Subject: Night patrol robot for our office and warehouse sites

We guard offices, shopping arcades and small warehouses, and we cannot find enough people for the night shift. We need an indoor patrol robot on wheels that drives its own rounds and sends live video to the guard room from a turning dome camera. It should also notice smoke, play spoken messages and show from the front that it is running.

It works 8 hours on a charge, drawing about 50 W, at 0.7 m/s or more. It must be ready for the next shift within 8 hours, without anyone plugging it in. Our docks are already installed: two sprung electrodes 100 mm apart and 70 mm above the floor, 24 V and 5 A, with two infrared guide beams. The camera should see all round, and from 10 degrees below level to straight overhead. We will add up to 5 kg of our own sensors on top.

Floors are level, some of them polished, with joints up to 3 mm. Aisles are narrow, so it must turn on the spot inside a 600 mm circle. It parks under counters and may be 550 mm high. Two people carry it between floors, so 30 kg is the limit before our sensors go on.

Many rounds pass open staircases. It must stop short of them from full speed, forwards or backwards, even if its main computer has hung. It also needs a stop button on top and must stop when it touches someone. Our site staff must be able to change a battery or a wheel without taking the robot apart.

We expect 120 a year, as a middle-priced product. The builder is a small robot workshop with two fitters. It cannot pay for hard moulds for large covers.

The designer's answer:

**What the night round asks**

With 5 kg on top the robot is about 30 kg, or 294 N. The hard cases are a 3 mm floor joint, a stop before a staircase on a polished floor (friction taken as 0.5), and a load set down off centre.

**1. Wheels on the middle line, to turn in 600 mm**

The two driven wheels sit on the body's axis, with one swivel caster 175 mm ahead and one 175 mm behind. The bumper's outer radius is 267 mm, so the robot turns inside 534 mm. With the axle 110 mm further back and a single caster in front, the bumper would sweep 267 + 110 = 377 mm, a 754 mm circle. That misses the brief.

**2. One sprung axle, so that the tyres keep their grip**

With four fixed supports, a hollow under the wheels leaves the robot hanging on its casters. The wheels therefore ride on milled 6061 arms, hinged 110 mm ahead of the axle and 48 mm up, with 10 mm of travel each way.

- Each spring gives about 0.70 N/mm × 43 mm = 30 N. Through the lever of 157/110, plus the drive's own weight, that puts about 60 N on each tyre, and 45 to 76 N over the travel.
- Separate arms would let the body lean. A 50 N load 150 mm off centre, against 2 × 1.55 N/mm × 185², gives 4 degrees. A 40 × 15 mm cross beam bolts both arms into one axle, so the wheels hold the body in roll and the casters hold it in pitch.
- The low pivot keeps traction from upsetting the load: 48/110 = 0.44 N per newton. Driving forwards presses the tyres down; braking eases them.

**3. Wheel drive**

| | Needed | Available |
|---|---|---|
| Start at 0.5 m/s², with rolling drag | 15 + 6 = 21 N | 75 N |
| Rear caster, about 103 N, over a 3 mm joint | 0.462 × 103 = 48 N | 75 N |
| Speed | 0.7 m/s | 100 rpm × π × 0.15 m = 0.79 m/s |

The 75 N comes from two 40 W motors with 30:1 gearboxes, rated 2.8 N m at each 75 mm wheel radius. Each gearmotor is 122 mm long. End to end they leave 20 mm between them inside the arms, and that sets the 370 mm track.

A wheel hung on the 8 mm gearbox shaft would act 53 mm out. A threefold shock of 228 N gives 12 N m and about 240 MPa of reversing stress. So each wheel has its own 12 mm C45 shaft in two 6001 bearings, housed partly inside the wheel. The outer bearing then sees 228 × 23/13 = 403 N, and the gearbox carries little of the wheel's load.

**4. Seeing the staircase in time**

Four infrared sensors under the shoulder look down and outward at 50 degrees, two ahead and two astern. Their spots fall 307 mm beyond the leading caster. The shoulder's edge is 248 mm up and clears their view by 3 mm; at 245 mm it would graze it.

Braking forwards eases each tyre to 60/(1 + 0.44 × 0.5) = 49 N, so grip gives 49 N in all, or 1.6 m/s². At best that stops 30 kg from 0.79 m/s in about 188 mm. Sensors at 45 degrees would put their spots 42 mm nearer, at 265 mm, and leave at most 77 mm, or 98 ms, for sensing. That is too little above a staircase, so the sensors lean out further and the drive board holds the speed to 0.72 m/s. At 0.79 m/s the resistors and windings take up about 90 W, a pull of 115 N that fades with the speed but exceeds the grip down to 0.34 m/s. The stop then takes (0.72² − 0.34²)/(2 × 1.64) + 30 × 0.34/(115/0.79) = 0.193 m, which leaves 114 mm, or 158 ms.

A small controller on the sensor board pulses a line while all stair and bump sensors read well. If the pulses end, a relay puts each motor across a 4.7 ohm resistor. The main computer has no part in the stop; once at rest, it may ask for one slow retreat.

**5. A bumper that cannot jam**

The rubber-faced aluminium crescent covers 116 degrees and floats on four steel posts with 8 mm of travel. Struck at one side it swings about the far rear post, which also tells left from right. Eight millimetres can stop the robot only from a crawl. From 0.1 m/s grip would allow that in 3 mm (0.1²/(2 × 1.6)), but the resistor brake is weak at that speed and, with 6 N of drag, takes 10 mm. From 0.07 m/s it takes 0.206 × (0.07 − 0.041 × ln(1 + 0.07/0.041)) = 0.006 m, where 0.206 is 30 × 0.79/115 and 0.041 is 6 × 0.79/115. The switch and relay use up the other 2 mm. So the main computer must slow the robot to 0.07 m/s before it reaches anything in its way that the laser scanner, depth camera or five ultrasonic sensors see.

**6. Frame and battery**

- An 8 mm aluminium base plate lies 20 mm above the floor and takes the drives, bumper and posts. Steel bridges lift the caster mounts, so the plate can stay that low.
- Four 16 mm posts, each in two lengths, carry a 3 mm electronics tray between them and a 3 mm top plate.
- The 24 V, 20 Ah pack holds 480 Wh, or 9.6 h at 50 W. At 5 kg it lies low behind the axle and slides out at the back.
- The charge block bears on two posts from the base plate, so the frame takes the docking thrust and the skirt does not.

**7. Covers without hard moulds**

Skirt, drum and shoulder are formed from 3 mm ABS over simple plugs, then routed. Injection moulds for shells half a metre across would not pay back at 120 a year. The drum is split at the sides because the scanner's head stands out through its front window. The skirt's 232.5 mm mouth clears the 231 mm base plate, so it lifts off whole.

**8. Camera and deck**

The dome camera is bought complete, with its own motors, stops and cable across the pan. Developing a pan-tilt head for 120 a year would cost more than it saves.

- Pan: about 0.33 kg within 58 mm, brought to 60 degrees/s in 0.1 s, needs 0.012 N m; it has 0.15.
- Tilt: 0.11 kg held 20 mm off its axis needs 0.02 N m; it has 0.05.

The 3 mm aluminium deck, taken as held all round at the 202 mm post radius, sags about 0.6 mm under 50 N at its middle (2.50·P·a²/(16πD), D = 177 N m).

**9. Leads**

Low leads rise through two rubber-lined slots in the tray, and the battery's behind it. Motor leads bend freely between the axle and the frame. Deck leads pass two slit grommets and the hole under the camera, and have enough slack to lift the deck 200 mm. Leads of unlike voltage or purpose get unlike plugs.

**Making**

- Laser-cut aluminium: base plate, tray, top plate, deck, bumper carrier.
- Laser-cut and bent steel: caster bridges, battery shelf and brackets.
- Milled: arms and pivot blocks. Turned: shafts, housings, hubs and posts. Sawn bar: cross beam, hangers and dock posts.
- Printed: lugs and lens in filament; sonar pods, charge block and scanner mount in nylon powder.
- Rubber: tyres and bumper face, in two press moulds.
- Bought: gearmotors, bearings, dampers, casters, battery, computer, sensors, switches, router, converter and cameras.

**Assembly**

1. Fit bumper, buffers and switches to the base plate.
2. Build each drive on the bench and screw it on. Tighten the cross beam with both arms on their buffers.
3. Add posts, casters, battery shelf and scanner, then the loaded tray and top plate.
4. Lower the skirt, screw the charge block to its posts, and close the drum halves.
5. Slide in the battery, lay on the shoulder, and screw down the finished deck.
6. Close the battery door and fit the wheels from below.

For service, four screws open the battery door and two more free the pack. A wheel's screw is reached through a plugged port in the skirt. Drawn out 27.5 mm, the wheel drops free with every cover on.

**Check against the brief**

- Turning circle 600 mm: met, 534 mm.
- Height 550 mm: met, 477 mm.
- Mass 30 kg: met by estimate, about 25 kg. The frame still needs handholds for its two carriers.
- Speed 0.7 m/s: met, at the 0.72 m/s set for the stairs; the motors could give 0.79 m/s.
- 8 hours: met on paper with a new pack, 9.6 h at 50 W; below 400 Wh it must be changed.
- Recharge within 8 hours: not shown. The 400 Wh of an 8-hour shift, at 120 − 50 W, take 5.7 h with the robot on, but the eight cells need up to 29.2 V from a 24 V dock. A step-up charger has yet to be designed in, and its losses counted.
- Dock: met, contacts 100 mm apart and 70 mm up. The beam receivers sit 76 mm apart and 87 mm up; the buyer must confirm that the beams reach them.
- Camera: met. Pan is 355 degrees, and the picture's width or a turn of the robot covers the gap; tilt is −15 to 90 degrees. Upright, the router's antenna would hide a narrow strip below level on the right. It is folded outward to 70 degrees from upright, so its tip lies 57 mm below the tilt axis and 220 mm out, or 14 degrees below level. Its radio reach that way is to be tested.
- 5 kg on top: deck sag to be tested. The deck lacks holes for these sensors, whose pattern must come from the buyer.
- 3 mm joints: met forwards, 54 N with drag against 75 N of drive and 77 N of grip. Backwards on a polished floor, grip falls to 49 N, and the 22 N that the tyres lose can load the rear caster to 125 N. That takes 58 N plus 6 N of drag, so it depends on a run-up; to be tested. From a standstill against a joint that sum fails, so the computer must have the robot first draw forward a little and come back at 0.1 m/s: its 0.15 J then exceeds the 0.05 J that the missing 15 N would take over the 3 mm until grip suffices.
- Stop at stairs: to be tested. The resistor brake fades as the wheels slow, and the margin is small: the delays from sensor to relay must be added up against the 158 ms.
- Stop on touch: to be tested in front, at 0.07 m/s; missed at the sides and rear, where nothing senses touch. Soft switch strips there must end the same pulses as the bumper, yet leave the dock's electrodes free. Their depth has still to be worked out from the stopping distance, and their height from the face of the installed docks; the model doesn't have them. A hung computer would also leave the robot at 0.72 m/s, so the sensor board must be made to end its pulses then too.
- Stop button on top: met; it opens the drive relay.
- Smoke, speech and running light: fitted, with sensor and speaker behind the rear air slots and a lamp in front; smoke detection to be tested.
- Battery and wheel change: met.
- Own rounds and live video: not shown. The devices are fitted; software and the sites' radio cover remain to be worked out.
- Price: not costed; parts and hours must be added up.

Weak spots still open: there is no parking brake, so it must not be left on a ramp. The groove in the drum leaves the scanner about 190 of its 270 degrees. Deck leads lie in the open and need a cover.

I won't release the robot until every change named above, from touch strips and hung-computer stop to charger and handholds, is in and every test is passed.

design.py (build123d, millimetres) builds the pieces and their assembly, and ends with product, the parts list, where each made piece names the folder of its shop programs. Its other words: bodies: what moves as one, the first standing still; joins: how the copies of a body hold; joints: a tree, each at 0 in the pose drawn; after: joints that move first; holds_by: the pair that keeps a setting, or hand, or load; stops: copies that meet at the end of a range; loops: pins that close a linkage; couples: gears, screws, belts and cables; followers: pushed along until they touch; rolls: how it runs on the floor; springs: their two ends; cables: drawn only; order: each copy with the way it comes from, and how far; show: about six seconds of the product at work; along: threaded on before the wire is fixed; carries: the load of its use; yearly: how many are made in a year; spec: the ratings, loads, sizes and flows of such a product; turn: leaves its place by turning; drives: what moves each axis; tools: tool points with their payload. Part 1 of 4:

FILE: design.py
"""Indoor security patrol robot: a round differential-drive base with a pan-tilt dome camera.

The front is -y and the robot's left is +x. Angles round the body count from the front toward the left.
Shells, plates and the camera's housings have their origin on the floor, on the body's axis.
"""

import functools
import math

from build123d import *


SIDES = (1, -1)  # left, right
CLEAR = {2: 2.4, 2.5: 2.9, 3: 3.4, 4: 4.5, 5: 5.5, 6: 6.6}  # screw clearance holes, ISO 273
PITCH = {2: 0.4, 2.5: 0.45, 3: 0.5, 4: 0.7, 5: 0.8, 6: 1}  # ISO 261 coarse
PILOT = {2.2: 1.8, 2.9: 2.4}  # for tapping screws in printed plastic
CLINCH_HOLE = {3: 4.2, 4: 5.4, 6: 8.7}  # for self-clinching nuts and standoffs
CSK_HEAD = 2.24  # diameters, ISO 10642
DRILL_POINT, LEAD_IN, GLUE_GAP = 118, 0.5, 0.1
PRESS_IN_METAL = 0.01  # bearing seats M7; the outer rings are shut in between a lip and the piece that the housing is screwed to


def tan(degrees):
    return math.tan(math.radians(degrees))


def polar(radius, angle):
    return radius * math.sin(math.radians(angle)), -radius * math.cos(math.radians(angle))


def ring_of(radius, count, start=0):
    return [polar(radius, start + k * 360 / count) for k in range(count)]


def corners(dx, dy, centre=(0, 0)):
    return [(centre[0] + i * dx, centre[1] + j * dy) for i in SIDES for j in SIDES]


def spots_on(place, spots):
    return [tuple((place * Pos(*spot)).position)[:2] for spot in spots]


# Shells
WALL = 3
SKIRT_Z, SKIRT_R, SKIRT_DRAFT, SKIRT_CORNER = (20, 95), 246, 3, 10
SKIRT_MOUTH_R = 232.5  # open below, so that it lifts off over the frame
WHEEL_PORT, WHEEL_PORT_Z, PORT_PLUG = 20, 70, (23, 1, 0.5)  # the driver's way to a wheel's screw; its plug's head, thickness and barb
DRUM_WAIST, DRUM_TOP, DRUM_SEAM = (233.5, 175), (231, 265), 0.4  # radius and height; the seams lie at the sides
SCOOP_Y, SCOOP_Z, SCOOP_H, SCOOP_CORNER, SCOOP_FLARE, SCOOP_SWEEP, SCOOP_LIP = -191, 148, 34, 13, 4, 700, 10
WINDOW = (62, 46)
WINDOW_CORNER = 5.5  # left by the router
LAMP_Z, LAMP_R, LAMP_TIP_Z, LAMP_TIP_R = 195, 17, 223, 3
SHOULDER_Z, SHOULDER_R, SHOULDER_DRAFT, SHOULDER_CORNER, SHOULDER_LIP, SHOULDER_LIP_DRAFT = (248, 324), 251, 3, 22, 4, 20
LEDGE_R = 152  # the shoulder's ledge and the top plate are open inside this radius
POST_HEAD_ROOM = 12  # holes in the ledge round the post screws
VENT, VENT_X, VENT_Z = (50, 6), 55, (204, 216, 228)  # rear air slots
ROCKER_Y, ROCKER_Z, ROCKER_HOLE = 231.4, 216, (19.6, 13.2)  # main switch at the back
SONAR_ANGLES = (22, -22, 150, -150)  # a fifth sonar sits in the charge block
POD_W, POD_Z, POD_FLANGE = 64, 57, 4  # the sonar pockets are bonded-in pods, as a formed skirt has no undercuts
POCKET_MOUTH, POCKET_BACK, POCKET_Z, POCKET_Y = (59, 29), (50, 20), 75, -237
SONAR_Z, SONAR_PITCH, SONAR_D, SONAR_Y, SONAR_SCREWS = 78, 26, 16, -226, [(-20.5, -8), (20.5, 8)]
CHARGE_W, CHARGE_Y, CHARGE_GAP = 156, (238, 246), 0.6  # the charge block is screwed to the frame and stands free in the skirt's notch
CHARGE_LEG_X, CHARGE_LEG_Z, CHARGE_SCREW_Z, CHARGE_SEAT = (55, 76), ((58, 63), (79, 94)), 86.5, 10  # legs above and below each contact
CONTACT, CONTACT_X, CONTACT_Z, CONTACT_STUDS = (40, 15, 2), 50, 70, 26
CONTACT_STUD_L, CONTACT_SLEEVE, CONTACT_WASHER, CONTACT_NUT = 20, (3.2, 5), (3.2, 7, 0.5), (3, 5.5, 2.4)
TERMINAL_T, TERMINAL_REACH, TERMINAL_BARREL = 0.8, 8, (4.4, 7)
DOCK_EYE, DOCK_EYE_AT = (6, 14), (38, 87)  # infrared receivers for the dock's two beams
DOOR_WAY, DOOR, DOOR_Z, DOOR_T, DOOR_GAP = (238, 183), 284, (97, 197), 2.5, 0.5  # battery opening's width and top; its door
DOOR_WAY_CORNER, DOOR_SCREW_X, DOOR_SCREW_Z, RIVET_NUT = 5, 131, (112, 172), (6, 10, 8)
SEAM_TAB, SEAM_SCREW_Y, SEAM_SCREW_Z = (44, 28, 5), 11, 255  # joins the drum's halves under the shoulder
LENS_BACK, LENS_PLATE, LAMP_BOARD, LAMP_BOARD_Y, LAMP_BOARD_Z, LAMP_SCREW_X = -225, (54, 54), (54, 42), -216, 202, 22
LUG, LUG_T = (24, 24), 5  # width and height
SLEEVE, SLEEVE_HEAD, SLEEVE_PLAY = 7, (11, 1), 0.4  # steel sleeves take the screws' preload in the lugs and the charge block
UPPER_LUG_R, UPPER_LUG_ANGLES, LOWER_LUG_R, LOWER_LUG_ANGLES = 207, (30, -30, 150, -150), 218, (65, -65, 115, -115)
# A stair sensor on each upper lug looks down and outward from under the shoulder. Its spot lies further ahead of
# the leading caster, either way, than the laden robot slides from full speed on a smooth floor
STAIR_R, STAIR_Z, STAIR_LEAN, STAIR_SENSOR, STAIR_EARS, STAIR_SCREWS = 232, 253, 50, (29.5, 13, 13.5), (44.5, 2), [(-18.5, 0), (18.5, 0)]
STAIR_HEAD_W, STAIR_NOTCH_Z, STAIR_NOTCH_CORNER, LUG_BACK = 48, 244, 4.25, (56, 3.5, 258)  # the lug's back: width, thickness, top

# Deck and what stands on it
DECK_Z, DECK_R, PLATE_T = 322, 213, 3
DECK_SCREWS = corners(92, 154)
GROMMETS, GROMMET_HOLE = [(s * 193, 0) for s in SIDES], 16
STOP_AT, STOP_HOLE, START_AT, START_HOLE = (-90, 78), 22.3, (-152, 88), 19.2  # IEC 60947 panel holes
ROUTER, ROUTER_FEET, ROUTER_PLACE = (52, 100, 18), 3, Pos(-112, -28, DECK_Z) * Rot(0, 0, 15)
ANTENNA_AT, ANTENNA_L, ANTENNA_LEAN = (-17, 55), 88, 70  # folded outward, below the camera's view and above the leads
CONVERTER, CONVERTER_PLACE = (30, 180, 27), Pos(116, -35, DECK_Z) * Rot(0, 0, 4)
UNIT_SCREWS = [(0, -32), (0, 32)]  # under router and converter
DEPTH, DEPTH_BACK_Y, DEPTH_Z, DEPTH_SCREW_X = (90, 25, 25), -184, 335, 22.5
DEPTH_BRACKET, DEPTH_FOOT_Y = (58, 18, 20, 1.5), 12  # width, foot, height, thickness

# Frame
BASE_Z, BASE_R = (20, 28), 231
TRAY_Z, TRAY_R, TRAY_Y = (190, 193), 215, (-205, 188)
TOP_Z, TOP_R = (DECK_Z - 2 * PLATE_T - WALL, DECK_Z - PLATE_T - WALL), 212
POSTS, POST_D, POST_THREAD = corners(135, 150), 16, 14
SHELL_POSTS, SHELL_POST_D, SHELL_POST_Z = [polar(LOWER_LUG_R, a) for a in LOWER_LUG_ANGLES], 10, SKIRT_Z[1]  # four more carry the battery
LUG_WAY_R, DRIVER_WAY_R = 16, 8
CABLE_SLOT, CABLE_SLOT_AT, CABLE_SLOT_CORNER = (26, 84), (85, -20), 8
DOCK_POST, DOCK_POST_AT, DOCK_POST_BOLT = (25, 12, 65), (67, 210), 6.5  # two, which take the thrust of docking
TIE_HOLES, TIE_HOLE_D = [(s * x, y) for s in SIDES for x, y in ((107, -40), (107, 0), (6, 178))], 4

# Casters and battery
CASTER_Y, CASTER_D, CASTER_W, CASTER_TRAIL, CASTER_H, CASTER_PLATE, CASTER_BOLT, CASTER_SWEEP = 175, 65, 46, 20, 85, (52, 2.5), 19, 59
BRIDGE_T, BRIDGE_IN, BRIDGE_OUT, BRIDGE_W, BRIDGE_BOLT = 4, 62, 88, 56, (81, 18)
BATTERY, BATTERY_FRONT = (230, 150, 82), 34  # lies above the skirt's rim, and slides out at the back
SHELF_T, SHELF_W, SHELF_LIP, SHELF_TAIL = 2, 200, 16, (60, 212)
STRAP_Y, STRAP_W, STRAP_IN, STRAP_OUT, STRAP_H, STRAP_BOLT = 100, 74, 116.5, 134, 84, (127, 25)
KEEPER, KEEPER_BOLT, KEEPER_TAKE_UP = (110, 23, 40), (45, 14), 2  # width, foot, height
PAD, PAD_Z, PAD_SQUEEZE = (100, 30, 6), 22, 2

# Drive, with x measured outward from the middle of the robot
AXLE_Z, WHEEL_D, WHEEL_X, TYRE_T, TYRE_EDGE = 75, 150, (170, 200), 8, 4
WHEEL_WELL = (165, 78)  # from x, half length
WHEEL_SHIFT, WHEEL_ROOM = 27.5, 0.8  # drawn so far outward, a wheel is clear of its shaft and drops out below, with all covers on
RIM_T, WEB_X, HUB_D, HUB_END, SPOKE_HOLE_D, SPOKE_HOLE_R, SPOKE_HOLES = 4, (182, 187), 28, 197, 28, 39, 6
GEAR_RATIO, GEAR_D, GEAR_L, MOTOR_L, ENCODER_L, GEAR_PILOT, GEAR_SHAFT, GEAR_BOLT_R = 30, 42, 40, 66, 16, 25, 8, 17.5  # 42 mm planetary gearmotor flange
ARM_X, ARM_H, ARM_BOSS_D, ARM_BLEND = (132, 160), 24, 58, 10
PIVOT_Y, PIVOT_Z = -110, 48  # far ahead and low: a newton of traction changes the tyre's load by 0.44 N
TAIL_L, TAIL_H, TAIL_T, TAIL_STEP = 47, 18, 10, 31
# The cross beam makes one axle of both arms, so the wheels hold the body in roll and the two casters hold it in pitch.
BEAM, BEAM_AHEAD, BEAM_BOLT, BEAM_THREAD = (40, 15), 56, 13, 14
GEAR_SCREW_SEAT, GEAR_SCREW_BORE, SET_SCREW_X, SET_SCREW, KEY_WAY_D = 9, 7.5, 142, (5, 6), 5
KEY_PORT_D, KEY_PORT_Y = 10, 10.5  # through the base plate, in line with the arm's key hole
WHEEL_BEARING = (12, 28, 8)  # 6001
HOUSING_X, HOUSING_FLANGE, HOUSING_D, HOUSING_LIP, HOUSING_BOLT_R, HOUSING_THREAD, SPACER_L = (158, 181), (52, 6), 35, 24.5, 22, 8, 5
INNER_SPACER, OUTER_SPACER = (12.1, 16), (24, 27.9)  # bore and outside
SHAFT_X, SHAFT_HEAD_D, SHAFT_SHOULDER, SHAFT_SOCKET, SHAFT_THREAD = (135, 196.5), 20, (16, 1), 16, 15
KEY, KEY_X, KEY_DEPTH, HUB_KEYWAY = (4, 12), 189, 2.5, 7.8  # DIN 6885
PIN_D, PIN_PLAY, PIN_HEAD, BUSH = 10, 0.04, (15, 2.5), (12, 9, 18, 1)
CLIP_GROOVE = (8, 1.05)  # DIN 6799
BLOCK, BLOCK_CORNER, BLOCK_GAP, BLOCK_FLOOR, BLOCK_BOLT, BLOCK_THREAD = (50, 44, 32), 6, 30.3, 6, (20, 14), 12
DOWEL, DOWEL_SEAT = (4, 14), 8  # ISO 2338 m6
DOWEL_PRESS_HOLE, DOWEL_SLOT_L = DOWEL[0] - 0.02, 5  # the dowels are pressed into the base plate; one of each pair enters a slot in its block
BUFFER, BUFFER_X, BUMP_RUBBER = (15, 8), 152, (14, 7)  # end the wheel's travel, 10 down and 10 up
DAMPER_OPEN, DAMPER_STROKE = 120, 36  # between its eyes, as sold; it works from 114 to 86 and is drawn at mid-travel
DAMPER_L, DAMPER_LEAN, DAMPER_SEATS, DAMPER_EYE, DAMPER_GAP = 100, 25, (17, 80), (14, 11.8), (56, 77)
# Each spring presses its tyre down with 45 to 76 N, 60 as drawn. That leaves 47 N on the front caster, which stays down at the rated 75 N of traction.
DAMPER_SPRING = dict(wire=1.6, outer=20, active_coils=15, free_length=106, fitted_length=DAMPER_SEATS[1] - DAMPER_SEATS[0])
HANGER, HANGER_BOLT, HANGER_THREAD = (15, 36, 20), 10, 8.5
SHOULDER_SCREW = (6, 12)  # ISO 7379, M5

# Bumper
# It floats on four posts. Struck ahead it slides back; struck at one side it swings about the far rear post, where nothing slides.
BUMPER_ARC, BUMPER_R, BUMPER_Z, BUMPER_H, BUMPER_EDGE, BUMPER_TRAVEL = 58, (252, 267), 31.5, 24, 6, 8
CARRIER_Z, CARRIER_T, CARRIER_R, CARRIER_ARC, CARRIER_NOTCH_ARC, CARRIER_ROOM = 30, 5, 263, 56, 57, 2
CARRIER_MIDDLE_R, WING_R, WING_ARC, WING_ROOT_Y = 243, 226, 47, -172
TONGUE_X, TONGUE_END, FINGER = (94, 118), -80, (70, -92)  # the finger's tip, and its edge that holds the switch in
GUIDE_X, GUIDE_Y, GUIDE_D, GUIDE_PLAY, GUIDE_DISC = 106, (-180, -110), 10, 0.3, (24, 2)
GUIDE_FLOAT = ((3, 3), (0, 1))  # how far the front and the rear windows are widened, inward and outward
MOVING_ANCHOR, FIXED_ANCHOR, ANCHOR_D, ANCHOR_THREAD, RETURN_SPRING_Z = (GUIDE_X, -86), (80, -131), 4, 5, 42
BUMP_SWITCH_AT, BUMP_SWITCH_SCREWS, PLUNGER_STROKE = (78, -94), [(-7, -4.75), (-7, 4.75)], 2.5  # it opens after 1 mm

# Scanner and electronics
SCANNER_Y, SCANNER_Z, SCANNER, SCANNER_BOLT = -197, 102, (50, 70), 20
MOUNT_BOLT, MOUNT_WALL, MOUNT_BACK, MOUNT_TOP, MOUNT_FLOOR, MOUNT_RAIL = (44, -182), 2.5, -168, 177, 6, 15
SMALL_THREAD = 5
BOARD, BOARD_T, BOARD_CORNER, BOARD_HOLES, BOARD_HOLE_D, BOARD_Z = (100, 80), 1.6, 3, corners(45, 35), 3.2, 200
BOARDS = dict(power=(-62, 112), drive=(62, 112), sensor=(0, 10))
PLUGS = dict(  # where each lead's socket stands on its board
    power=dict(battery=(-10, 29), switch=(8, 32), charge=(-34, 31), stop=(-43, 18), start=(-43, 3), deck=(-42, -16), computer=(-28, -33), scanner=(-12, -33),
               logic=(4, -33), fan=(19, -33), camera=(31, -33), drive=(42, 0), brake=(43, 16)),
    drive=dict(supply=(-42, 0), brake=(-43, -16), right_motor=(-28, -32), right_encoder=(-9, -33), left_encoder=(9, -33), left_motor=(28, -32), run=(44, -10),
               right_resistor=(-12, -15), left_resistor=(12, -15), usb=(28, 26)),
    sensor=dict(left_sonar=(43, -22), left_stair=(43, -8), left_bump=(43, 5), left_rear_sonar=(43, 20), left_rear_stair=(30, 33), smoke=(17, 33), dock=(2, 33),
                right_sonar=(-43, -22), right_stair=(-43, -8), right_bump=(-43, 5), right_rear_sonar=(-43, 20), right_rear_stair=(-30, 33), supply=(-15, 33),
                lamp=(-30, -33), back_sonar=(-28, 14), run=(28, -33), usb=(0, -32)),
    lamp=dict(supply=(12, 15)))
COMPUTER, COMPUTER_Y = (130, 100, 42), -128
COMPUTER_SCREWS = corners(71, 35, (0, COMPUTER_Y))
# The brake resistors lie on the tray with heat paste. Pushed at 0.5 m/s, the robot puts 12 W into each; at its full 0.72 m/s, 24 W.
BRAKE_RESISTORS, BRAKE_RESISTOR, BRAKE_RESISTOR_TIPS = dict(right=(132, 72), left=(164, 72)), (16, 50, 16), 72
BRAKE_RESISTOR_SCREWS = [(-10.7, -19.85), (10.7, 19.85)]
FAN_AT, FAN, FAN_SCREWS = (160, -55), (60, 15), [(-25, -25), (25, 25)]
SPEAKER_AT, SPEAKER_D, SPEAKER_H, SMOKE_AT, EAR_SCREWS = (-52, 186), 50, 29, (52, 176), [(-31, 0), (31, 0)]  # both stand at the rear air slots
SPEAKER_MOUTH, SPEAKER_FOOT_SCREWS, SPEAKER_BRACKET = 42, [(-30, 12), (30, 12)], (72, 18, 56, 2)  # width, foot, height, thickness

# Dome camera, bought complete
COLLAR_R, COLLAR_TOP, COLLAR_WALL, COLLAR_FLOOR, COLLAR_FOOT, COLLAR_NOTCH = 79, 387, 2.5, 325, 2, (-75, 5, 10)
COLLAR_SCREWS, CAMERA_HOLE = ring_of(60, 4, 45), 30
RING_R, RING_TOP, RING_SCREWS = (77, 62), 405, ring_of(70, 3, 60)
DOME_R, DOME_WALL, DOME_DRAFT, DOME_FOOT, DOME_Z = 57.5, 1.5, 3, 397, 419
SHROUD_R, SHROUD_WALL, SHROUD_FOOT, SHROUD_SLOT = 52, 1.5, 392, 34
PAN_RANGE, TILT_RANGE, TILT_Z = 355, (-15, 90), 423  # at -15 the lens still looks over the ring
PAN_JOURNAL, PAN_SEAT_D, PLATFORM_Z, PLATFORM_R, PAN_STOP_R = (20, 330), 30, (346, 350), 58, 64
CHEEK_X, CHEEK_W, TRUNNION_D, TILT_STOP = (22, 27), 30, 8, (3, 10)  # the stop pin's diameter, and its distance from the axis
ZOOM, ZOOM_LENS, VISOR_R, VISOR_ARC = (32, 44, 34), (26, 42), (43.5, 45), 50

ARM_MID, ARM_REACH, ARM_RISE = sum(ARM_X) / 2, math.hypot(PIVOT_Y, AXLE_Z - PIVOT_Z), math.atan2(AXLE_Z - PIVOT_Z, -PIVOT_Y)
TAIL = (TAIL_L * math.cos(ARM_RISE), AXLE_Z + TAIL_L * math.sin(ARM_RISE))
DAMPER_X = ARM_X[0] + TAIL_T + SHOULDER_SCREW[1] / 2
DAMPER_TOP = (TAIL[0] - DAMPER_L * math.sin(math.radians(DAMPER_LEAN)), TAIL[1] + DAMPER_L * math.cos(math.radians(DAMPER_LEAN)))
BRIDGE_TOP, CARRIER_TOP, LOWER_LUG_Z = CASTER_H + BRIDGE_T, CARRIER_Z + CARRIER_T, SHELL_POST_Z + LUG_T
BATTERY_Z, BATTERY_BACK = SHELL_POST_Z + SHELF_T, BATTERY_FRONT + BATTERY[1]
DOCK_POSTS, DOCK_FACE_Y = [(s * DOCK_POST_AT[0], DOCK_POST_AT[1]) for s in SIDES], DOCK_POST_AT[1] + DOCK_POST[1] / 2
KEEPER_Y = BATTERY_BACK + PAD[2] - PAD_SQUEEZE
GUIDES = [(s * GUIDE_X, y) for s in SIDES for y in GUIDE_Y]
BUMPER_SWING = math.degrees(BUMPER_TRAVEL / 2 / GUIDE_X)
STAIR_SEAT = Pos(0, -STAIR_R, STAIR_Z) * Rot(-STAIR_LEAN, 0, 0)  # the sensor looks down this place's z
STAIR_EAR_Z = STAIR_SENSOR[2] - STAIR_EARS[1]
SPEAKER_PLACE = Pos(*SPEAKER_AT, TRAY_Z[1]) * Rot(0, 0, 180)
UP, DOWN, FRONT, BACK, LEFT, RIGHT = (0, 0, 1), (0, 0, -1), (0, -1, 0), (0, 1, 0), (1, 0, 0), (-1, 0, 0)
FACING_FRONT = Plane.XZ  # its z runs toward the front
CUT, KEEP = Mode.SUBTRACT, Mode.INTERSECT


# Features

def block(x, y, z, mode=Mode.ADD, corner=0):
    """A box between the given limits, with its upright edges rounded."""
    with BuildSketch(Plane.XY.offset(min(z))) as plan:
        with Locations((sum(x) / 2, sum(y) / 2)):
            size = abs(x[1] - x[0]), abs(y[1] - y[0])
            RectangleRounded(*size, corner) if corner else Rectangle(*size)
    extrude(plan.sketch, max(z) - min(z), mode=mode)


def about(size, middle=0):
    return middle - size / 2, middle + size / 2


def rounds(d, span, spots=((0, 0),), plane=Plane.XY, mode=Mode.ADD):
    """Round bosses on a plane, between two heights above it."""
    with BuildSketch(plane.offset(min(span))) as plan:
        with Locations(*spots):
            Circle(d / 2)
    extrude(plan.sketch, max(span) - min(span), mode=mode)


def holes(d, span, spots=((0, 0),), plane=Plane.XY):
    rounds(d, span, spots, plane, CUT)


def slots(d, take_up, span, spots, plane=Plane.XY):
    """Holes drawn out both ways along the plane's y, for a setting."""
    with BuildSketch(plane.offset(min(span))) as plan:
        with Locations(*spots):
            SlotCenterToCenter(2 * take_up, d, rotation=90)
    extrude(plan.sketch, max(span) - min(span), mode=CUT)


def turned(profile, mode=Mode.ADD):
    """A body of revolution about z through points (diameter, z)."""
    with BuildSketch(Plane.XZ) as section:
        Polygon(*[(d / 2, z) for d, z in profile], align=None)
    revolve(section.sketch, Axis.Z, mode=mode)


def blind_hole(d, depth, places, tapped=True):
    """A tapped or reamed hole from each place's origin down its z, with the pilot drill's run-out."""
    core, end = (d - PITCH[d], depth + 3 * PITCH[d]) if tapped else (d - 0.2, depth + 1)
    with BuildPart() as hole:
        turned([(0, 0), (d, 0), (d, -depth), (core, -depth), (core, -end), (0, -end - core / 2 / tan(DRILL_POINT / 2))])
    add([place * hole.part for place in places], mode=CUT)


def lead_ins(d, places):
    """Chamfers the mouths of bores that run from each place's origin down its z."""
    with BuildPart() as cone:
        turned([(0, 0), (d + 2 * LEAD_IN, 0), (d - 2 * LEAD_IN, -2 * LEAD_IN), (0, -2 * LEAD_IN)])
    add([place * cone.part for place in places], mode=CUT)


def sleeve_profile(bore, outside, length, edge=LEAD_IN):
    return [(bore + 2 * edge, 0), (outside - 2 * edge, 0), (outside, edge), (outside, length - edge), (outside - 2 * edge, length),
            (bore + 2 * edge, length), (bore, length - edge), (bore, edge)]


def folded(middle_line, thickness, plane):
    """The section of a bent sheet, with inside radii of one thickness."""
    with BuildSketch(plane) as section:
        with BuildLine():
            FilletPolyline(*middle_line, radius=1.5 * thickness)
        trace(line_width=thickness)
    return section.sketch


def hat_line(inside, out, height, t):
    """The middle line of a top hat whose feet stand on z = 0."""
    half = [(inside + t / 2, height + t / 2), (inside + t / 2, t / 2), (out, t / 2)]
    return [(-x, z) for x, z in reversed(half)] + half


def linked_circles(first, second):
    """The outline round two circles, each (x, y, radius)."""
    (x1, y1, r1), (x2, y2, r2) = first, second
    way, spread = math.atan2(y2 - y1, x2 - x1), math.acos((r1 - r2) / math.hypot(x2 - x1, y2 - y1))
    on = lambda x, y, r, a: (x + r * math.cos(way + a), y + r * math.sin(way + a))
    with BuildSketch() as outline:
        with BuildLine():
            ThreePointArc(on(*first, spread), on(*first, math.pi), on(*first, -spread))
            Line(on(*first, -spread), on(*second, -spread))
            ThreePointArc(on(*second, -spread), on(*second, 0), on(*second, spread))
            Line(on(*second, spread), on(*first, spread))
        make_face()
    return outline.sketch


def at(point, up=(0, 0, 1), across=None):
    """A place whose z points along up."""
    return Plane(origin=point, z_dir=up, x_dir=across).location


# Shells

@functools.cache
def skirt_body(inset=0, over=0):
    low, high = SKIRT_Z[0] + inset, SKIRT_Z[1] + over
    radius = lambda z: SKIRT_R - inset - (SKIRT_Z[1] - z) * tan(SKIRT_DRAFT)
    with BuildPart() as body:
        with BuildSketch(Plane.XZ) as section:
            Polygon((0, low), (radius(low), low), (radius(high), high), (0, high), align=None)
            fillet(section.vertices().group_by(Axis.Y)[0].sort_by(Axis.X)[-1], SKIRT_CORNER - inset)
        revolve(axis=Axis.Z)
    return body.part


def skirt_bumper_notch():
    """Behind the rubber, where the bumper's carrier passes."""
    with BuildSketch() as plan:
        add(sector(SKIRT_MOUTH_R - 5, SKIRT_R + 3, CARRIER_NOTCH_ARC))
        fillet(plan.vertices(), 4)
    return plan.sketch


def skirt_rim_notches():
    """Angle and width of the notches that the sonar pods and the charge block drop into."""
    return [(angle, POD_W) for angle in SONAR_ANGLES] + [(180, CHARGE_W)]


def skirt_wheel_way():
    """The outline of both wheels as they are drawn off their shafts; its corners nick the floor's lip."""
    with BuildSketch() as plan:
        RectangleRounded(2 * (WHEEL_X[1] + WHEEL_SHIFT + WHEEL_ROOM), WHEEL_D + 2 * WHEEL_ROOM, TYRE_EDGE + WHEEL_ROOM)
    return plan.sketch


WHEEL_PORT_R = SKIRT_R - (SKIRT_Z[1] - WHEEL_PORT_Z) * tan(SKIRT_DRAFT)
WHEEL_PORTS = [Rot(0, 0, 90 * s) * Pos(0, -WHEEL_PORT_R, WHEEL_PORT_Z) * Rot(90 + SKIRT_DRAFT, 0, 0) for s in SIDES]


def make_skirt():
    with BuildPart() as skirt:
        add(skirt_body())
        add(skirt_body(WALL, 1), mode=CUT)
        holes(2 * SKIRT_MOUTH_R, (0, BASE_Z[1]))
        extrude(skirt_bumper_notch(), CARRIER_TOP + CARRIER_ROOM, UP, mode=CUT)
        extrude(skirt_wheel_way(), SKIRT_Z[0] + SKIRT_CORNER, UP, mode=CUT)
        with Locations(*WHEEL_PORTS):
            Cylinder(WHEEL_PORT / 2, 4 * WALL, mode=CUT)
        with BuildSketch(Plane.XY.offset(POD_Z)):
            for angle, width in skirt_rim_notches():
                with Locations(polar(SKIRT_R - 10, angle)):
                    Rectangle(width, 40, rotation=angle)
        extrude(amount=SKIRT_Z[1], mode=CUT)
    return skirt.part


@functools.cache
def drum_blank(inset=0, over=0):
    """The waisted drum without its scoop."""
    foot, waist, top = [(r - inset, z) for r, z in ((SKIRT_R, SKIRT_Z[1]), DRUM_WAIST, DRUM_TOP)]
    low, high = foot[1] - over, top[1] + over
    with BuildPart() as body:
        with BuildSketch(Plane.XZ):
            with BuildLine():
                ThreePointArc(foot, waist, top)
                Polyline(top, *[(top[0], high)] * bool(over), (0, high), (0, low), *[(foot[0], low)] * bool(over), foot)
            make_face()
        revolve(axis=Axis.Z)
    return body.part


def scoop_cutter(grow):
    """A flared groove with round corners that crosses the front on a flat arc."""
    depth, root = 75, SCOOP_H / 2 + grow
    half = [(SCOOP_Y + grow, root), (SCOOP_Y - depth, root + (depth + grow) * tan(SCOOP_FLARE))]
    with BuildPart() as cutter:
        with BuildSketch(Plane.YZ) as section:
            Polygon(*[(y, SCOOP_Z + z) for y, z in half], *[(y, SCOOP_Z - z) for y, z in reversed(half)], align=None)
            fillet(section.vertices().group_by(Axis.X)[-1], SCOOP_CORNER + grow)
        sweep_axis = Axis((0, SCOOP_Y + SCOOP_SWEEP, 0), (0, 0, 1))
        revolve(section.sketch.rotate(sweep_axis, -30), sweep_axis, 60)
    return cutter.part


@functools.cache
def drum_body(inset=0, over=0):
    with BuildPart() as body:
        add(drum_blank(inset, over))
        add(scoop_cutter(inset), mode=CUT)
        fillet(body.edges(Select.LAST).filter_by(GeomType.BSPLINE), SCOOP_LIP - inset)
    return body.part


def drop_outline(grow=0):
    return linked_circles((0, LAMP_Z, LAMP_R + grow), (0, LAMP_TIP_Z, LAMP_TIP_R + grow))


def window_outline():
    with BuildSketch() as outline:
        with Locations((0, SCOOP_Z)):
            RectangleRounded(*WINDOW, WINDOW_CORNER)
    return outline.sketch


def stair_notches():
    """In the top edge, under the shoulder; each takes the head of an upper lug and so locates it."""
    angle, half = math.radians(UPPER_LUG_ANGLES[0]), STAIR_HEAD_W / 2 + 0.3
    edges = [k * half * math.cos(angle) + math.sqrt(r ** 2 - half ** 2) * math.sin(angle) for k, r in ((-1, DRUM_TOP[0] - WALL), (1, DRUM_TOP[0]))]
    with BuildSketch() as outline:
        with Locations(*[(s * sum(edges) / 2, STAIR_NOTCH_Z + 13) for s in SIDES]):
            RectangleRounded(edges[1] - edges[0], 26, STAIR_NOTCH_CORNER)
    return outline.sketch


SEAM_HOLES = [(s * DRUM_TOP[0], -SEAM_SCREW_Y, SEAM_SCREW_Z) for s in SIDES]


def drum_half(body, openings):
    """The front half of a shell, trimmed and routed."""
    add(body())
    add(body(WALL, 5), mode=CUT)
    split(bisect_by=FACING_FRONT.offset(DRUM_SEAM / 2), keep=Keep.TOP)
    split(bisect_by=Plane.XY.offset(SKIRT_Z[1] + DRUM_SEAM), keep=Keep.TOP)
    with BuildSketch(FACING_FRONT) as routed:
        add([*openings, stair_notches()])
    extrude(routed.sketch, SHOULDER_R, mode=CUT)
    holes(CLEAR[3], about(2 * SKIRT_R), [SEAM_HOLES[0][1:]], Plane.YZ)


def make_front_drum():
    with BuildPart() as drum:
        drum_half(drum_body, [window_outline(), drop_outline()])
    return drum.part


def rear_openings():
    with BuildSketch() as outline:
        with Locations(*[(s * VENT_X, z) for s in SIDES for z in VENT_Z]):
            SlotOverall(*VENT)
        with Locations((0, ROCKER_Z)):
            RectangleRounded(*ROCKER_HOLE, 1.1)
    return outline.sketch


def battery_opening():
    with BuildSketch() as outline:
        with Locations((0, DOOR_WAY[1] - 50)):
            RectangleRounded(DOOR_WAY[0], 100, DOOR_WAY_CORNER)
    return outline.sketch


def on_drum(x, z):
    """A place on the front of the plain drum, with its z pointing out."""
    waist = Edge.make_three_point_arc(*[(r, h, 0) for r, h in ((SKIRT_R, SKIRT_Z[1]), DRUM_WAIST, DRUM_TOP)])
    lean = math.asin((waist.arc_center.Y - z) / waist.radius)
    radius = waist.arc_center.X - waist.radius * math.cos(lean)
    return Rot(0, 0, math.degrees(math.asin(x / radius))) * Pos(0, -radius, z) * Rot(90 - math.degrees(lean), 0, 0)


DOOR_SCREWS = [on_drum(s * DOOR_SCREW_X, z) for s in SIDES for z in DOOR_SCREW_Z]


def make_rear_drum():
    """Built facing the front like its mate, and fitted turned round."""
    with BuildPart() as drum:
        drum_half(drum_blank, [rear_openings(), battery_opening()])
        with Locations(*DOOR_SCREWS):
            Cylinder(RIVET_NUT[0] / 2, 4 * WALL, mode=CUT)
    return drum.part


def make_battery_door():
    """Laps over the rear drum's opening; built facing the front."""
    with BuildPart() as door:
        block(about(DOOR), (-2 * SKIRT_R, 0), DOOR_Z)
        add(drum_blank(-DOOR_GAP - DOOR_T), mode=KEEP)
        add(drum_blank(-DOOR_GAP), mode=CUT)
        with Locations(*DOOR_SCREWS):
            Cylinder(CLEAR[4] / 2, 4 * WALL, mode=CUT)
    return door.part


def make_seam_tab():
    """Lies behind the seam on the left; both halves are screwed to it."""
    wide, high, thick = SEAM_TAB
    with BuildPart() as tab:
        block((0, SKIRT_R), about(wide), (DRUM_TOP[1] - high, DRUM_TOP[1]))
        add(drum_blank(WALL + GLUE_GAP), mode=KEEP)
        holes(2 * (DRUM_TOP[0] - WALL - thick), (0, DRUM_TOP[1]))
        holes(PILOT[2.9], (0, SKIRT_R), [(s * SEAM_SCREW_Y, SEAM_SCREW_Z) for s in SIDES], Plane.YZ)
    return tab.part


def shoulder_body(inset=0, over=0):
    low, high, seat = SHOULDER_Z[0] - over, SHOULDER_Z[1] - inset, DECK_Z - PLATE_T
    side = lambda z: SHOULDER_R - inset - (z - SHOULDER_Z[0]) * tan(SHOULDER_DRAFT)
    lip = lambda z: DECK_R + 1 + (z - seat) * tan(SHOULDER_LIP_DRAFT) + inset / math.cos(math.radians(SHOULDER_LIP_DRAFT))
    turns = [((side(high), high), SHOULDER_CORNER - inset), ((lip(high), high), SHOULDER_LIP - inset), ((lip(seat - inset), seat - inset), 0.5 + inset)]
    with BuildPart() as body:
        with BuildSketch(Plane.XZ) as section:
            Polygon((0, low), (side(low), low), *[point for point, _ in turns], (0, seat - inset), align=None)
            for point, radius in turns:
                fillet(section.vertices().sort_by_distance(point)[0], radius)
        revolve(axis=Axis.Z)
    return body.part


def ledge_openings():
    """What passes through both the shoulder's ledge and the top plate."""
    with BuildSketch() as plan:
        Circle(LEDGE_R)
        with Locations(*GROMMETS):
            Circle(GROMMET_HOLE / 2 + 4)
        with Locations(START_AT):
            Circle(START_HOLE / 2 + 5)
    return plan.sketch


def make_shoulder():
    with BuildPart() as shoulder:
        add(shoulder_body())
        add(shoulder_body(WALL, 1), mode=CUT)
        extrude(ledge_openings(), DECK_Z, mode=CUT)
        holes(POST_HEAD_ROOM, (0, DECK_Z), POSTS)
        holes(CLEAR[6], (0, DECK_Z), DECK_SCREWS + DEPTH_FOOT_SCREWS)
    return shoulder.part


def skirt_patch(width, gap=GLUE_GAP):
    """A plug for a notch in the skirt's rim, with a flange behind the wall."""
    front = (-SKIRT_R - 1, -200)
    with BuildPart() as flange:
        block(about(width + 2 * POD_FLANGE), front, (POD_Z - POD_FLANGE, SKIRT_Z[1] - 0.2))
        add(skirt_body(WALL + gap), mode=KEEP)
    with BuildPart() as patch:
        block(about(width - 2 * gap - 0.4), front, (POD_Z + gap + 0.1, SKIRT_Z[1] - 0.2))
        add(skirt_body(), mode=KEEP)
        add(flange.part)
        add(skirt_body(WALL + gap + 1.9, 1), mode=CUT)
    return patch.part


def sonar_pocket():
    block(about(POCKET_MOUTH[0] + 2), (POCKET_Y - 3, POCKET_Y + 2), about(POCKET_MOUTH[1] + 2, POCKET_Z + 1))
    block(about(POCKET_BACK[0] - 2), (POCKET_Y, SONAR_Y), about(SONAR_D + 6, SONAR_Z))
    sections = []
    for size, y, z in ((POCKET_BACK, POCKET_Y, SONAR_Z), (POCKET_MOUTH, -SKIRT_R - 1, POCKET_Z)):
        with BuildSketch(FACING_FRONT.offset(-y)) as section:
            with Locations((0, z)):
                RectangleRounded(*size, 5)
        sections.append(section.sketch)
    loft(sections, mode=CUT)
    holes(SONAR_D + 0.6, (-SONAR_Y, -POCKET_Y), [(s * SONAR_PITCH / 2, SONAR_Z) for s in SIDES], FACING_FRONT)
    holes(PILOT[2.2], (-SONAR_Y, 7 - SONAR_Y), [(x, SONAR_Z + z) for x, z in SONAR_SCREWS], FACING_FRONT)


def make_sonar_pod():
    with BuildPart() as pod:
        add(skirt_patch(POD_W))
        sonar_pocket()
    return pod.part


CONTACT_STUD_SPOTS = [(s * CONTACT_X + k * CONTACT_STUDS / 2, CONTACT_Z) for s in SIDES for k in SIDES]
CHARGE_SCREWS = [(x, CHARGE_SCREW_Z) for x, _ in DOCK_POSTS]
DOCK_EYES = [(s * DOCK_EYE_AT[0], DOCK_EYE_AT[1]) for s in SIDES]


def make_charge_block():
    """Carries the contacts, the dock receivers and the sonar that looks astern; its legs bear on the dock posts. Built facing the front, fitted at the back."""
    with BuildPart() as legs:
        for s in SIDES:
            for z in CHARGE_LEG_Z:
                block([s * x for x in CHARGE_LEG_X], (-SKIRT_R, -DOCK_FACE_Y), z)
        add(skirt_body(WALL), mode=KEEP)
    with BuildPart() as pad:
        add([skirt_patch(CHARGE_W, CHARGE_GAP), legs.part])
        for s in SIDES:
            block(about(CONTACT[0] + 4, s * CONTACT_X), (-CHARGE_Y[1], 7 - CHARGE_Y[0]), about(CONTACT[1] + 5, CONTACT_Z))
            block(about(CONTACT_STUDS + 10, s * CONTACT_X), (-CHARGE_Y[0], -200), about(12, CONTACT_Z), CUT)  # flat seat for the nuts
        rounds(DOCK_EYE[0] + 4, (CHARGE_Y[0] - 4, CHARGE_Y[1] - 2), DOCK_EYES, FACING_FRONT)
        sonar_pocket()
        holes(DOCK_EYE[0] + 2 * GLUE_GAP, (200, CHARGE_Y[1]), DOCK_EYES, FACING_FRONT)
        holes(CONTACT_SLEEVE[1] + SLEEVE_PLAY, CHARGE_Y, CONTACT_STUD_SPOTS, FACING_FRONT)
        holes(SLEEVE + SLEEVE_PLAY, (DOCK_FACE_Y, SKIRT_R), CHARGE_SCREWS, FACING_FRONT)
        holes(SLEEVE_HEAD[0] + SLEEVE_PLAY, (DOCK_FACE_Y + CHARGE_SEAT, SKIRT_R), CHARGE_SCREWS, FACING_FRONT)
    return pad.part


def make_charge_contact():
    with BuildPart() as contact:
        block(about(CONTACT[0]), about(CONTACT[1]), (0, CONTACT[2]), corner=2)
        holes(3, (0, CONTACT[2]), [(s * CONTACT_STUDS / 2, 0) for s in SIDES])
    return contact.part


def make_lamp_lens():
    bosses = [(s * LAMP_SCREW_X, LAMP_BOARD_Z) for s in SIDES]
    with BuildPart() as flange:
        block(about(LENS_PLATE[0]), (-SKIRT_R, LENS_BACK), about(LENS_PLATE[1], LAMP_BOARD_Z))
        add(drum_body(WALL + GLUE_GAP), mode=KEEP)
    with BuildPart() as lens:
        with BuildSketch(FACING_FRONT.offset(-LENS_BACK)):
            add(drop_outline(-0.3))
        extrude(amount=20)
        add(drum_blank(-0.3), mode=KEEP)
        add(flange.part)
        rounds(6, (-LAMP_BOARD_Y, -LENS_BACK), bosses, FACING_FRONT)
        holes(PILOT[2.2], (-LAMP_BOARD_Y, 7 - LAMP_BOARD_Y), bosses, FACING_FRONT)
    return lens.part


def lug(radius, z):
    """A gusseted angle that is solvent-welded inside the drum, with a frame as the jig, and screwed down."""
    nose = -radius + 7
    with BuildPart() as room:
        block(about(LUG[0] - 6), (-SKIRT_R, 0), (z + LUG_T, z + LUG[1]))
        add(drum_blank(WALL + 2.5), mode=KEEP)
    with BuildPart() as angle:
        with BuildSketch(Plane.YZ):
            Polygon((nose, z), (nose, z + LUG_T), (-DRUM_TOP[0] + 7, z + LUG[1]), (-SKIRT_R, z + LUG[1]), (-SKIRT_R, z), align=None)
        extrude(amount=LUG[0] / 2, both=True)
        add(drum_blank(WALL + GLUE_GAP), mode=KEEP)
        add(room.part, mode=CUT)
        holes(SLEEVE + SLEEVE_PLAY, (z, z + LUG_T), [(0, -radius)])
    return angle.part


def make_upper_lug():
    """Its back runs up the wall to a head that keys into the drum's notch and carries a stair sensor."""
    (wide, thick, top), (body, high, _) = LUG_BACK, STAIR_SENSOR
    with BuildPart() as head:
        block(about(STAIR_HEAD_W), about(high), (0, STAIR_EAR_Z))
    with BuildPart() as room:
        block(about(body + 0.8), about(high + 0.8), (-1, 2 * STAIR_EAR_Z))
        block(about(wide + 2), about(2 * high), (STAIR_EAR_Z, 2 * STAIR_EAR_Z))
        rounds(PILOT[2.9], (2, STAIR_EAR_Z), STAIR_SCREWS)
    with BuildPart() as bracket:
        block(about(wide), (-SKIRT_R, 0), (TRAY_Z[1], top))
        add(drum_blank(WALL + GLUE_GAP), mode=KEEP)
        add(drum_blank(WALL + thick), mode=CUT)
        add([lug(UPPER_LUG_R, TRAY_Z[1]), STAIR_SEAT * head.part])
        add(STAIR_SEAT * room.part, mode=CUT)
    return bracket.part


def make_lower_lug():
    return lug(LOWER_LUG_R, LOWER_LUG_Z)


def make_skirt_lug():
    """Bonded inside the skirt, which hangs by it from a shell post; its foot lies under a lower lug."""
    nose, heel, low = 7 - LOWER_LUG_R, 2 * WALL - SKIRT_R, SHELL_POST_Z - LUG[1]
    with BuildPart() as room:
        block(about(LUG[0] - 6), (-SKIRT_R, 0), (low, SHELL_POST_Z))
        add(skirt_body(WALL + 3, 1), mode=KEEP)
    with BuildPart() as angle:
        with BuildSketch(Plane.YZ):
            Polygon((nose, SHELL_POST_Z), (nose, LOWER_LUG_Z), (heel, LOWER_LUG_Z), (heel, SHELL_POST_Z), (-SKIRT_R, SHELL_POST_Z - 2 * WALL), (-SKIRT_R, low),
                    (heel + 4, low), align=None)
        extrude(amount=LUG[0] / 2, both=True)
        add(skirt_body(WALL + GLUE_GAP, LUG_T + 1), mode=KEEP)
        add(room.part, mode=CUT)
        holes(SLEEVE + SLEEVE_PLAY, (SHELL_POST_Z, LOWER_LUG_Z), [(0, -LOWER_LUG_R)])
    return angle.part


def make_scanner_mount():
    """Carries the scanner on the front caster bridge, and closes the window behind it."""
    outer, front = WINDOW[0] + 2 * MOUNT_WALL, SCANNER_Y - SCANNER[0] / 2
    rails = [(s * MOUNT_BOLT[0], MOUNT_BOLT[1]) for s in SIDES]
    with BuildPart() as mount:
        block(about(outer), (front, MOUNT_BACK + MOUNT_WALL), (SCANNER_Z - MOUNT_FLOOR, MOUNT_TOP))
        block(about(WINDOW[0]), (front, MOUNT_BACK), (SCANNER_Z, MOUNT_TOP - MOUNT_WALL), CUT)
        add(scoop_cutter(WALL + 0.8), mode=CUT)
        block(about(2 * MOUNT_BOLT[0]), about(36, MOUNT_BOLT[1]), (SCANNER_Z - MOUNT_FLOOR, SCANNER_Z))
        for x, y in rails:
            block(about(12, x), about(36, y), (BRIDGE_TOP, BRIDGE_TOP + MOUNT_RAIL), corner=3)
        holes(CLEAR[4], (BRIDGE_TOP, BRIDGE_TOP + MOUNT_RAIL), rails)
        holes(CLEAR[3], (BRIDGE_TOP, SCANNER_Z), corners(SCANNER_BOLT, SCANNER_BOLT, (0, SCANNER_Y)))
        with BuildSketch(FACING_FRONT.offset(-MOUNT_BACK)):
            with Locations((0, SCANNER_Z + 14)):
                SlotOverall(30, 16)  # for the scanner's leads
        extrude(amount=-MOUNT_WALL, mode=CUT)
    return mount.part


# Frame

BLOCK_SCREWS = [spot for s in SIDES for spot in corners(*BLOCK_BOLT, (s * ARM_MID, PIVOT_Y))]
BRIDGE_SCREWS = [spot for s in (-1, 1) for spot in corners(*BRIDGE_BOLT, (0, s * CASTER_Y))]
STRAP_SCREWS, KEEPER_SCREWS = corners(*STRAP_BOLT, (0, STRAP_Y)), [(s * KEEPER_BOLT[0], KEEPER_Y + KEEPER_BOLT[1]) for s in SIDES]
BLOCK_DOWELS = [(s * ARM_MID + k * BLOCK_BOLT[0], PIVOT_Y) for s in SIDES for k in SIDES]
BUFFERS, KEY_PORTS = [(s * BUFFER_X, 0) for s in SIDES], [(s * SET_SCREW_X, KEY_PORT_Y) for s in SIDES]
DOCK_POST_SCREWS = [(x + k * DOCK_POST_BOLT, y) for x, y in DOCK_POSTS for k in SIDES]
BUMP_SWITCH_PLACES = [Pos(s * BUMP_SWITCH_AT[0], BUMP_SWITCH_AT[1], BASE_Z[1]) * Rot(0, 0, 90) for s in SIDES]
BASE_THREADS = {5: BRIDGE_SCREWS + GUIDES, 4: BUFFERS + [(s * FIXED_ANCHOR[0], FIXED_ANCHOR[1]) for s in SIDES]}
BASE_SMALL_THREADS = [spot for place in BUMP_SWITCH_PLACES for spot in spots_on(place, BUMP_SWITCH_SCREWS)]
BASE_COUNTERSINKS = {5: POSTS + BLOCK_SCREWS + DOCK_POST_SCREWS, 4: SHELL_POSTS + STRAP_SCREWS}


def base_plate_outline():
    with BuildSketch() as plan:
        Circle(BASE_R)
        with Locations(*[(s * BASE_R, 0) for s in SIDES]):
            RectangleRounded(2 * (BASE_R - WHEEL_WELL[0]), 2 * WHEEL_WELL[1], 6, mode=CUT)
        with Locations(*[(0, s * CASTER_Y) for s in SIDES]):
            Circle(CASTER_SWEEP, mode=CUT)
        with Locations(*KEY_PORTS):
            Circle(KEY_PORT_D / 2, mode=CUT)
        fillet([v for v in plan.vertices() if math.hypot(v.X, v.Y) > BASE_R - 1], 4)
    return plan.sketch


def make_base_plate():
    with BuildPart() as plate:
        with BuildSketch(Plane.XY.offset(BASE_Z[0])):
            add(base_plate_outline())
        extrude(amount=BASE_Z[1] - BASE_Z[0])
        for d, spots in BASE_THREADS.items():
            holes(d, BASE_Z, spots)
        blind_hole(2, SMALL_THREAD, [Pos(x, y, BASE_Z[1]) for x, y in BASE_SMALL_THREADS])
        holes(DOWEL_PRESS_HOLE, BASE_Z, BLOCK_DOWELS)
        for d, spots in BASE_COUNTERSINKS.items():
            with Locations(*[at((x, y, BASE_Z[0]), (0, 0, -1)) for x, y in spots]):
                CounterSinkHole(CLEAR[d] / 2, d * CSK_HEAD / 2, BASE_Z[1] - BASE_Z[0], 90)
    return plate.part


HANGER_SCREWS = [(s * (ARM_X[0] + TAIL_T - HANGER[0] / 2), DAMPER_TOP[0] + k * HANGER_BOLT) for s in SIDES for k in SIDES]
CABLE_SLOTS = [(s * CABLE_SLOT_AT[0], CABLE_SLOT_AT[1]) for s in SIDES]
STANDOFFS = [spot for centre in BOARDS.values() for spot in spots_on(Pos(*centre), BOARD_HOLES)]
UPPER_LUG_SCREWS = [polar(UPPER_LUG_R, a) for a in UPPER_LUG_ANGLES]
EAR_SCREW_SPOTS = spots_on(SPEAKER_PLACE, SPEAKER_FOOT_SCREWS) + spots_on(Pos(*SMOKE_AT), EAR_SCREWS)
TRAY_SCREWS = COMPUTER_SCREWS + EAR_SCREW_SPOTS + [spot for centre in BRAKE_RESISTORS.values() for spot in spots_on(Pos(*centre), BRAKE_RESISTOR_SCREWS)]
TRAY_THREADS = TRAY_SCREWS + spots_on(Pos(*FAN_AT), FAN_SCREWS)


def tray_outline():
    with BuildSketch() as plan:
        Circle(TRAY_R)
        with Locations((0, sum(TRAY_Y) / 2)):
            Rectangle(2 * TRAY_R + 2, TRAY_Y[1] - TRAY_Y[0], mode=KEEP)
        with Locations(*SHELL_POSTS):
            Circle(LUG_WAY_R, mode=CUT)  # the way of the skirt's lugs, and of the driver to their screws
        with Locations(*CABLE_SLOTS):
            RectangleRounded(*CABLE_SLOT, CABLE_SLOT_CORNER, mode=CUT)
        for spots, d in (([FAN_AT], FAN[0] - 4), (POSTS, CLEAR[5]), (HANGER_SCREWS, CLEAR[4]), (TIE_HOLES, TIE_HOLE_D)):
            with Locations(*spots):
                Circle(d / 2, mode=CUT)
    return plan.sketch


def make_tray():
    with BuildPart() as tray:
        with BuildSketch(Plane.XY.offset(TRAY_Z[0])):
            add(tray_outline())
        extrude(amount=PLATE_T)
        holes(3, TRAY_Z, TRAY_THREADS)
        holes(CLINCH_HOLE[3], TRAY_Z, STANDOFFS)
        holes(CLINCH_HOLE[4], TRAY_Z, UPPER_LUG_SCREWS)
    return tray.part


def top_plate_outline():
    with BuildSketch() as plan:
        Circle(TOP_R)
        add(ledge_openings(), mode=CUT)
        for spots, radius in ((POSTS, CLEAR[5] / 2), (SHELL_POSTS, LUG_WAY_R), (UPPER_LUG_SCREWS, DRIVER_WAY_R)):
            with Locations(*spots):
                Circle(radius, mode=CUT)
    return plan.sketch


def make_top_plate():
    with BuildPart() as plate:
        with BuildSketch(Plane.XY.offset(TOP_Z[0])):
            add(top_plate_outline())
        extrude(amount=PLATE_T)
        holes(CLINCH_HOLE[6], TOP_Z, DECK_SCREWS)
    return plate.part


UNIT_SCREW_SPOTS = spots_on(ROUTER_PLACE, UNIT_SCREWS) + spots_on(CONVERTER_PLACE, UNIT_SCREWS)
DEPTH_FOOT_SCREWS = [(s * DEPTH_SCREW_X / 2, DEPTH_BACK_Y + DEPTH_FOOT_Y) for s in SIDES]

def deck_outline():
    with BuildSketch() as plan:
        Circle(DECK_R)
        for spots, d in (([(0, 0)], CAMERA_HOLE), (COLLAR_SCREWS, CLEAR[4]), (DECK_SCREWS, CLEAR[6]), (GROMMETS, GROMMET_HOLE),
                         ([STOP_AT], STOP_HOLE), ([START_AT], START_HOLE), (UNIT_SCREW_SPOTS, CLEAR[3])):
            with Locations(*spots):
                Circle(d / 2, mode=CUT)
    return plan.sketch


def make_deck():
    with BuildPart() as deck:
        with BuildSketch(Plane.XY.offset(DECK_Z - PLATE_T)):
            add(deck_outline())
        extrude(amount=PLATE_T)
        holes(3, (DECK_Z - PLATE_T, DECK_Z), DEPTH_FOOT_SCREWS)
    return deck.part


POST_SIZES = dict(lower=(POST_D, TRAY_Z[0] - BASE_Z[1], 5), upper=(POST_D, TOP_Z[0] - TRAY_Z[1], 5), shell=(SHELL_POST_D, SHELL_POST_Z - BASE_Z[1], 4))


def post(d, length, thread):
    with BuildPart() as bar:
        rounds(d, (0, length))
        chamfer(bar.edges().filter_by(GeomType.CIRCLE), LEAD_IN)
        blind_hole(thread, POST_THREAD, [at((0, 0, length)), at((0, 0, 0), (0, 0, -1))])
        holes(thread - 1, about(d), [(0, length / 2)], Plane.YZ)  # for a tommy bar
    return bar.part


def make_lower_post():
    return post(*POST_SIZES["lower"])


def make_upper_post():
    return post(*POST_SIZES["upper"])


def make_shell_post():
    return post(*POST_SIZES["shell"])


def make_dock_post():
    wide, thick, high = DOCK_POST
    with BuildPart() as bar:
        block(about(wide), about(thick), (0, high))
        blind_hole(5, POST_THREAD, [at((s * DOCK_POST_BOLT, 0, 0), DOWN) for s in SIDES])
        holes(4, about(thick), [(0, CHARGE_SCREW_Z - BASE_Z[1])], Plane.XZ)
    return bar.part


MOUNT_SCREWS = [(s * MOUNT_BOLT[0], MOUNT_BOLT[1] + CASTER_Y) for s in SIDES]


def make_caster_bridge():
    height = CASTER_H - BASE_Z[1]
    with BuildPart() as bridge:
        extrude(folded(hat_line(BRIDGE_IN, BRIDGE_OUT, height, BRIDGE_T), BRIDGE_T, Plane.XZ), BRIDGE_W / 2, both=True)
        holes(CLEAR[5], (0, BRIDGE_T), corners(*BRIDGE_BOLT))
        holes(CLEAR[5], (height, height + BRIDGE_T), corners(CASTER_BOLT, CASTER_BOLT))
        holes(4, (height, height + BRIDGE_T), MOUNT_SCREWS)
    return bridge.part


def shelf_outline(front):
    half = [(SHELF_W / 2, front), (SHELF_W / 2, BATTERY_BACK), SHELF_TAIL]
    with BuildSketch() as plan:
        Polygon(*half, *[(-x, y) for x, y in reversed(half)], align=None)
        with Locations((0, STRAP_Y)):
            Rectangle(2 * STRAP_OUT, STRAP_W)
        with Locations(*STRAP_SCREWS):
            Circle(CLEAR[4] / 2, mode=CUT)
    return plan.sketch


def make_battery_tray():
    """A shelf with a lip at the front; the origin is under the body's axis, on its underside."""
    t = SHELF_T
    with BuildPart() as tray:
        extrude(folded([(BATTERY_FRONT - t / 2, SHELF_LIP), (BATTERY_FRONT - t / 2, t / 2), (BATTERY_FRONT + 2 * t, t / 2)], t, Plane.YZ), SHELF_W / 2, both=True)
        extrude(shelf_outline(BATTERY_FRONT + t), t)
        holes(CLINCH_HOLE[4], (0, t), KEEPER_SCREWS)
    return tray.part


def make_battery_strap():
    with BuildPart() as strap:
        extrude(folded(hat_line(STRAP_IN, STRAP_OUT, STRAP_H, SHELF_T), SHELF_T, Plane.XZ), STRAP_W / 2, both=True)
        holes(CLEAR[4], (0, SHELF_T), corners(*STRAP_BOLT))
    return strap.part


def angle_section(foot, height, t):
    """Upright at y = 0, with its foot toward the back."""
    return folded([(t / 2, height), (t / 2, t / 2), (foot, t / 2)], t, Plane.YZ)


def make_battery_keeper():
    """Pushed forward in its slots until the pad has lost a third, then screwed down."""
    width, foot, height = KEEPER
    with BuildPart() as keeper:
        extrude(angle_section(foot, height, SHELF_T), width / 2, both=True)
        slots(CLEAR[4], KEEPER_TAKE_UP, (0, SHELF_T), [(s * KEEPER_BOLT[0], KEEPER_BOLT[1]) for s in SIDES])
    return keeper.part


def make_battery_pad():
    with BuildPart() as pad:
        block(about(PAD[0]), about(PAD[1]), (0, PAD[2]), corner=3)
    return pad.part


HANGER_DROP = TRAY_Z[0] - DAMPER_TOP[1]


def make_damper_hanger():
    """A block under the tray; the origin is the damper's pin on the outer face."""
    thick, long, high = HANGER
    with BuildPart() as hanger:
        block((-thick, 0), about(long), (HANGER_DROP - high, HANGER_DROP))
        holes(5, (-thick, 0), plane=Plane.YZ)
        blind_hole(4, HANGER_THREAD, [Pos(-thick / 2, s * HANGER_BOLT, HANGER_DROP) for s in SIDES])
    return hanger.part


def make_depth_bracket():
    """The origin is on the deck, at the depth camera's back."""
    width, foot, height, t = DEPTH_BRACKET
    with BuildPart() as bracket:
        extrude(angle_section(foot, height, t), width / 2, both=True)
        holes(CLEAR[3], (-t, 0), [(s * DEPTH_SCREW_X, DEPTH_Z - DECK_Z) for s in SIDES], FACING_FRONT)
        holes(CLEAR[3], (0, t), [(x, y - DEPTH_BACK_Y) for x, y in DEPTH_FOOT_SCREWS])
    return bracket.part


def make_speaker_bracket():
    """The origin is on the tray, at the face that looks toward the air slots."""
    width, foot, height, t = SPEAKER_BRACKET
    with BuildPart() as bracket:
        extrude(angle_section(foot, height, t), width / 2, both=True)
        holes(SPEAKER_MOUTH, (-t, 0), [(0, SPEAKER_H)], FACING_FRONT)
        holes(3, (-t, 0), [(x, SPEAKER_H) for x, _ in EAR_SCREWS], FACING_FRONT)
        holes(CLEAR[3], (0, t), SPEAKER_FOOT_SCREWS)
    return bracket.part


# Drive; round pieces have their z along the axle, pointing outward

ARM_T = ARM_X[1] - ARM_X[0]
HOUSING_SEAT = HOUSING_X[0] - ARM_X[0]
GEAR_SCREWS, HOUSING_SCREWS = ring_of(GEAR_BOLT_R, 4, 45), ring_of(HOUSING_BOLT_R, 4)
BEAM_SCREWS = [(s * BEAM_BOLT - BEAM_AHEAD, 0) for s in SIDES]


def arm_outline():
    with BuildSketch() as plan:
        with BuildSketch():
            with Locations((-ARM_REACH / 2, 0)):
                SlotCenterToCenter(ARM_REACH, ARM_H)
            with Locations((TAIL_L / 2, 0)):
                SlotCenterToCenter(TAIL_L, TAIL_H)
            Circle(ARM_BOSS_D / 2)
        fillet([v for v in plan.vertices() if abs(math.hypot(v.X, v.Y) - ARM_BOSS_D / 2) < 0.01 and abs(v.Y) > 1], ARM_BLEND)
    return plan.sketch
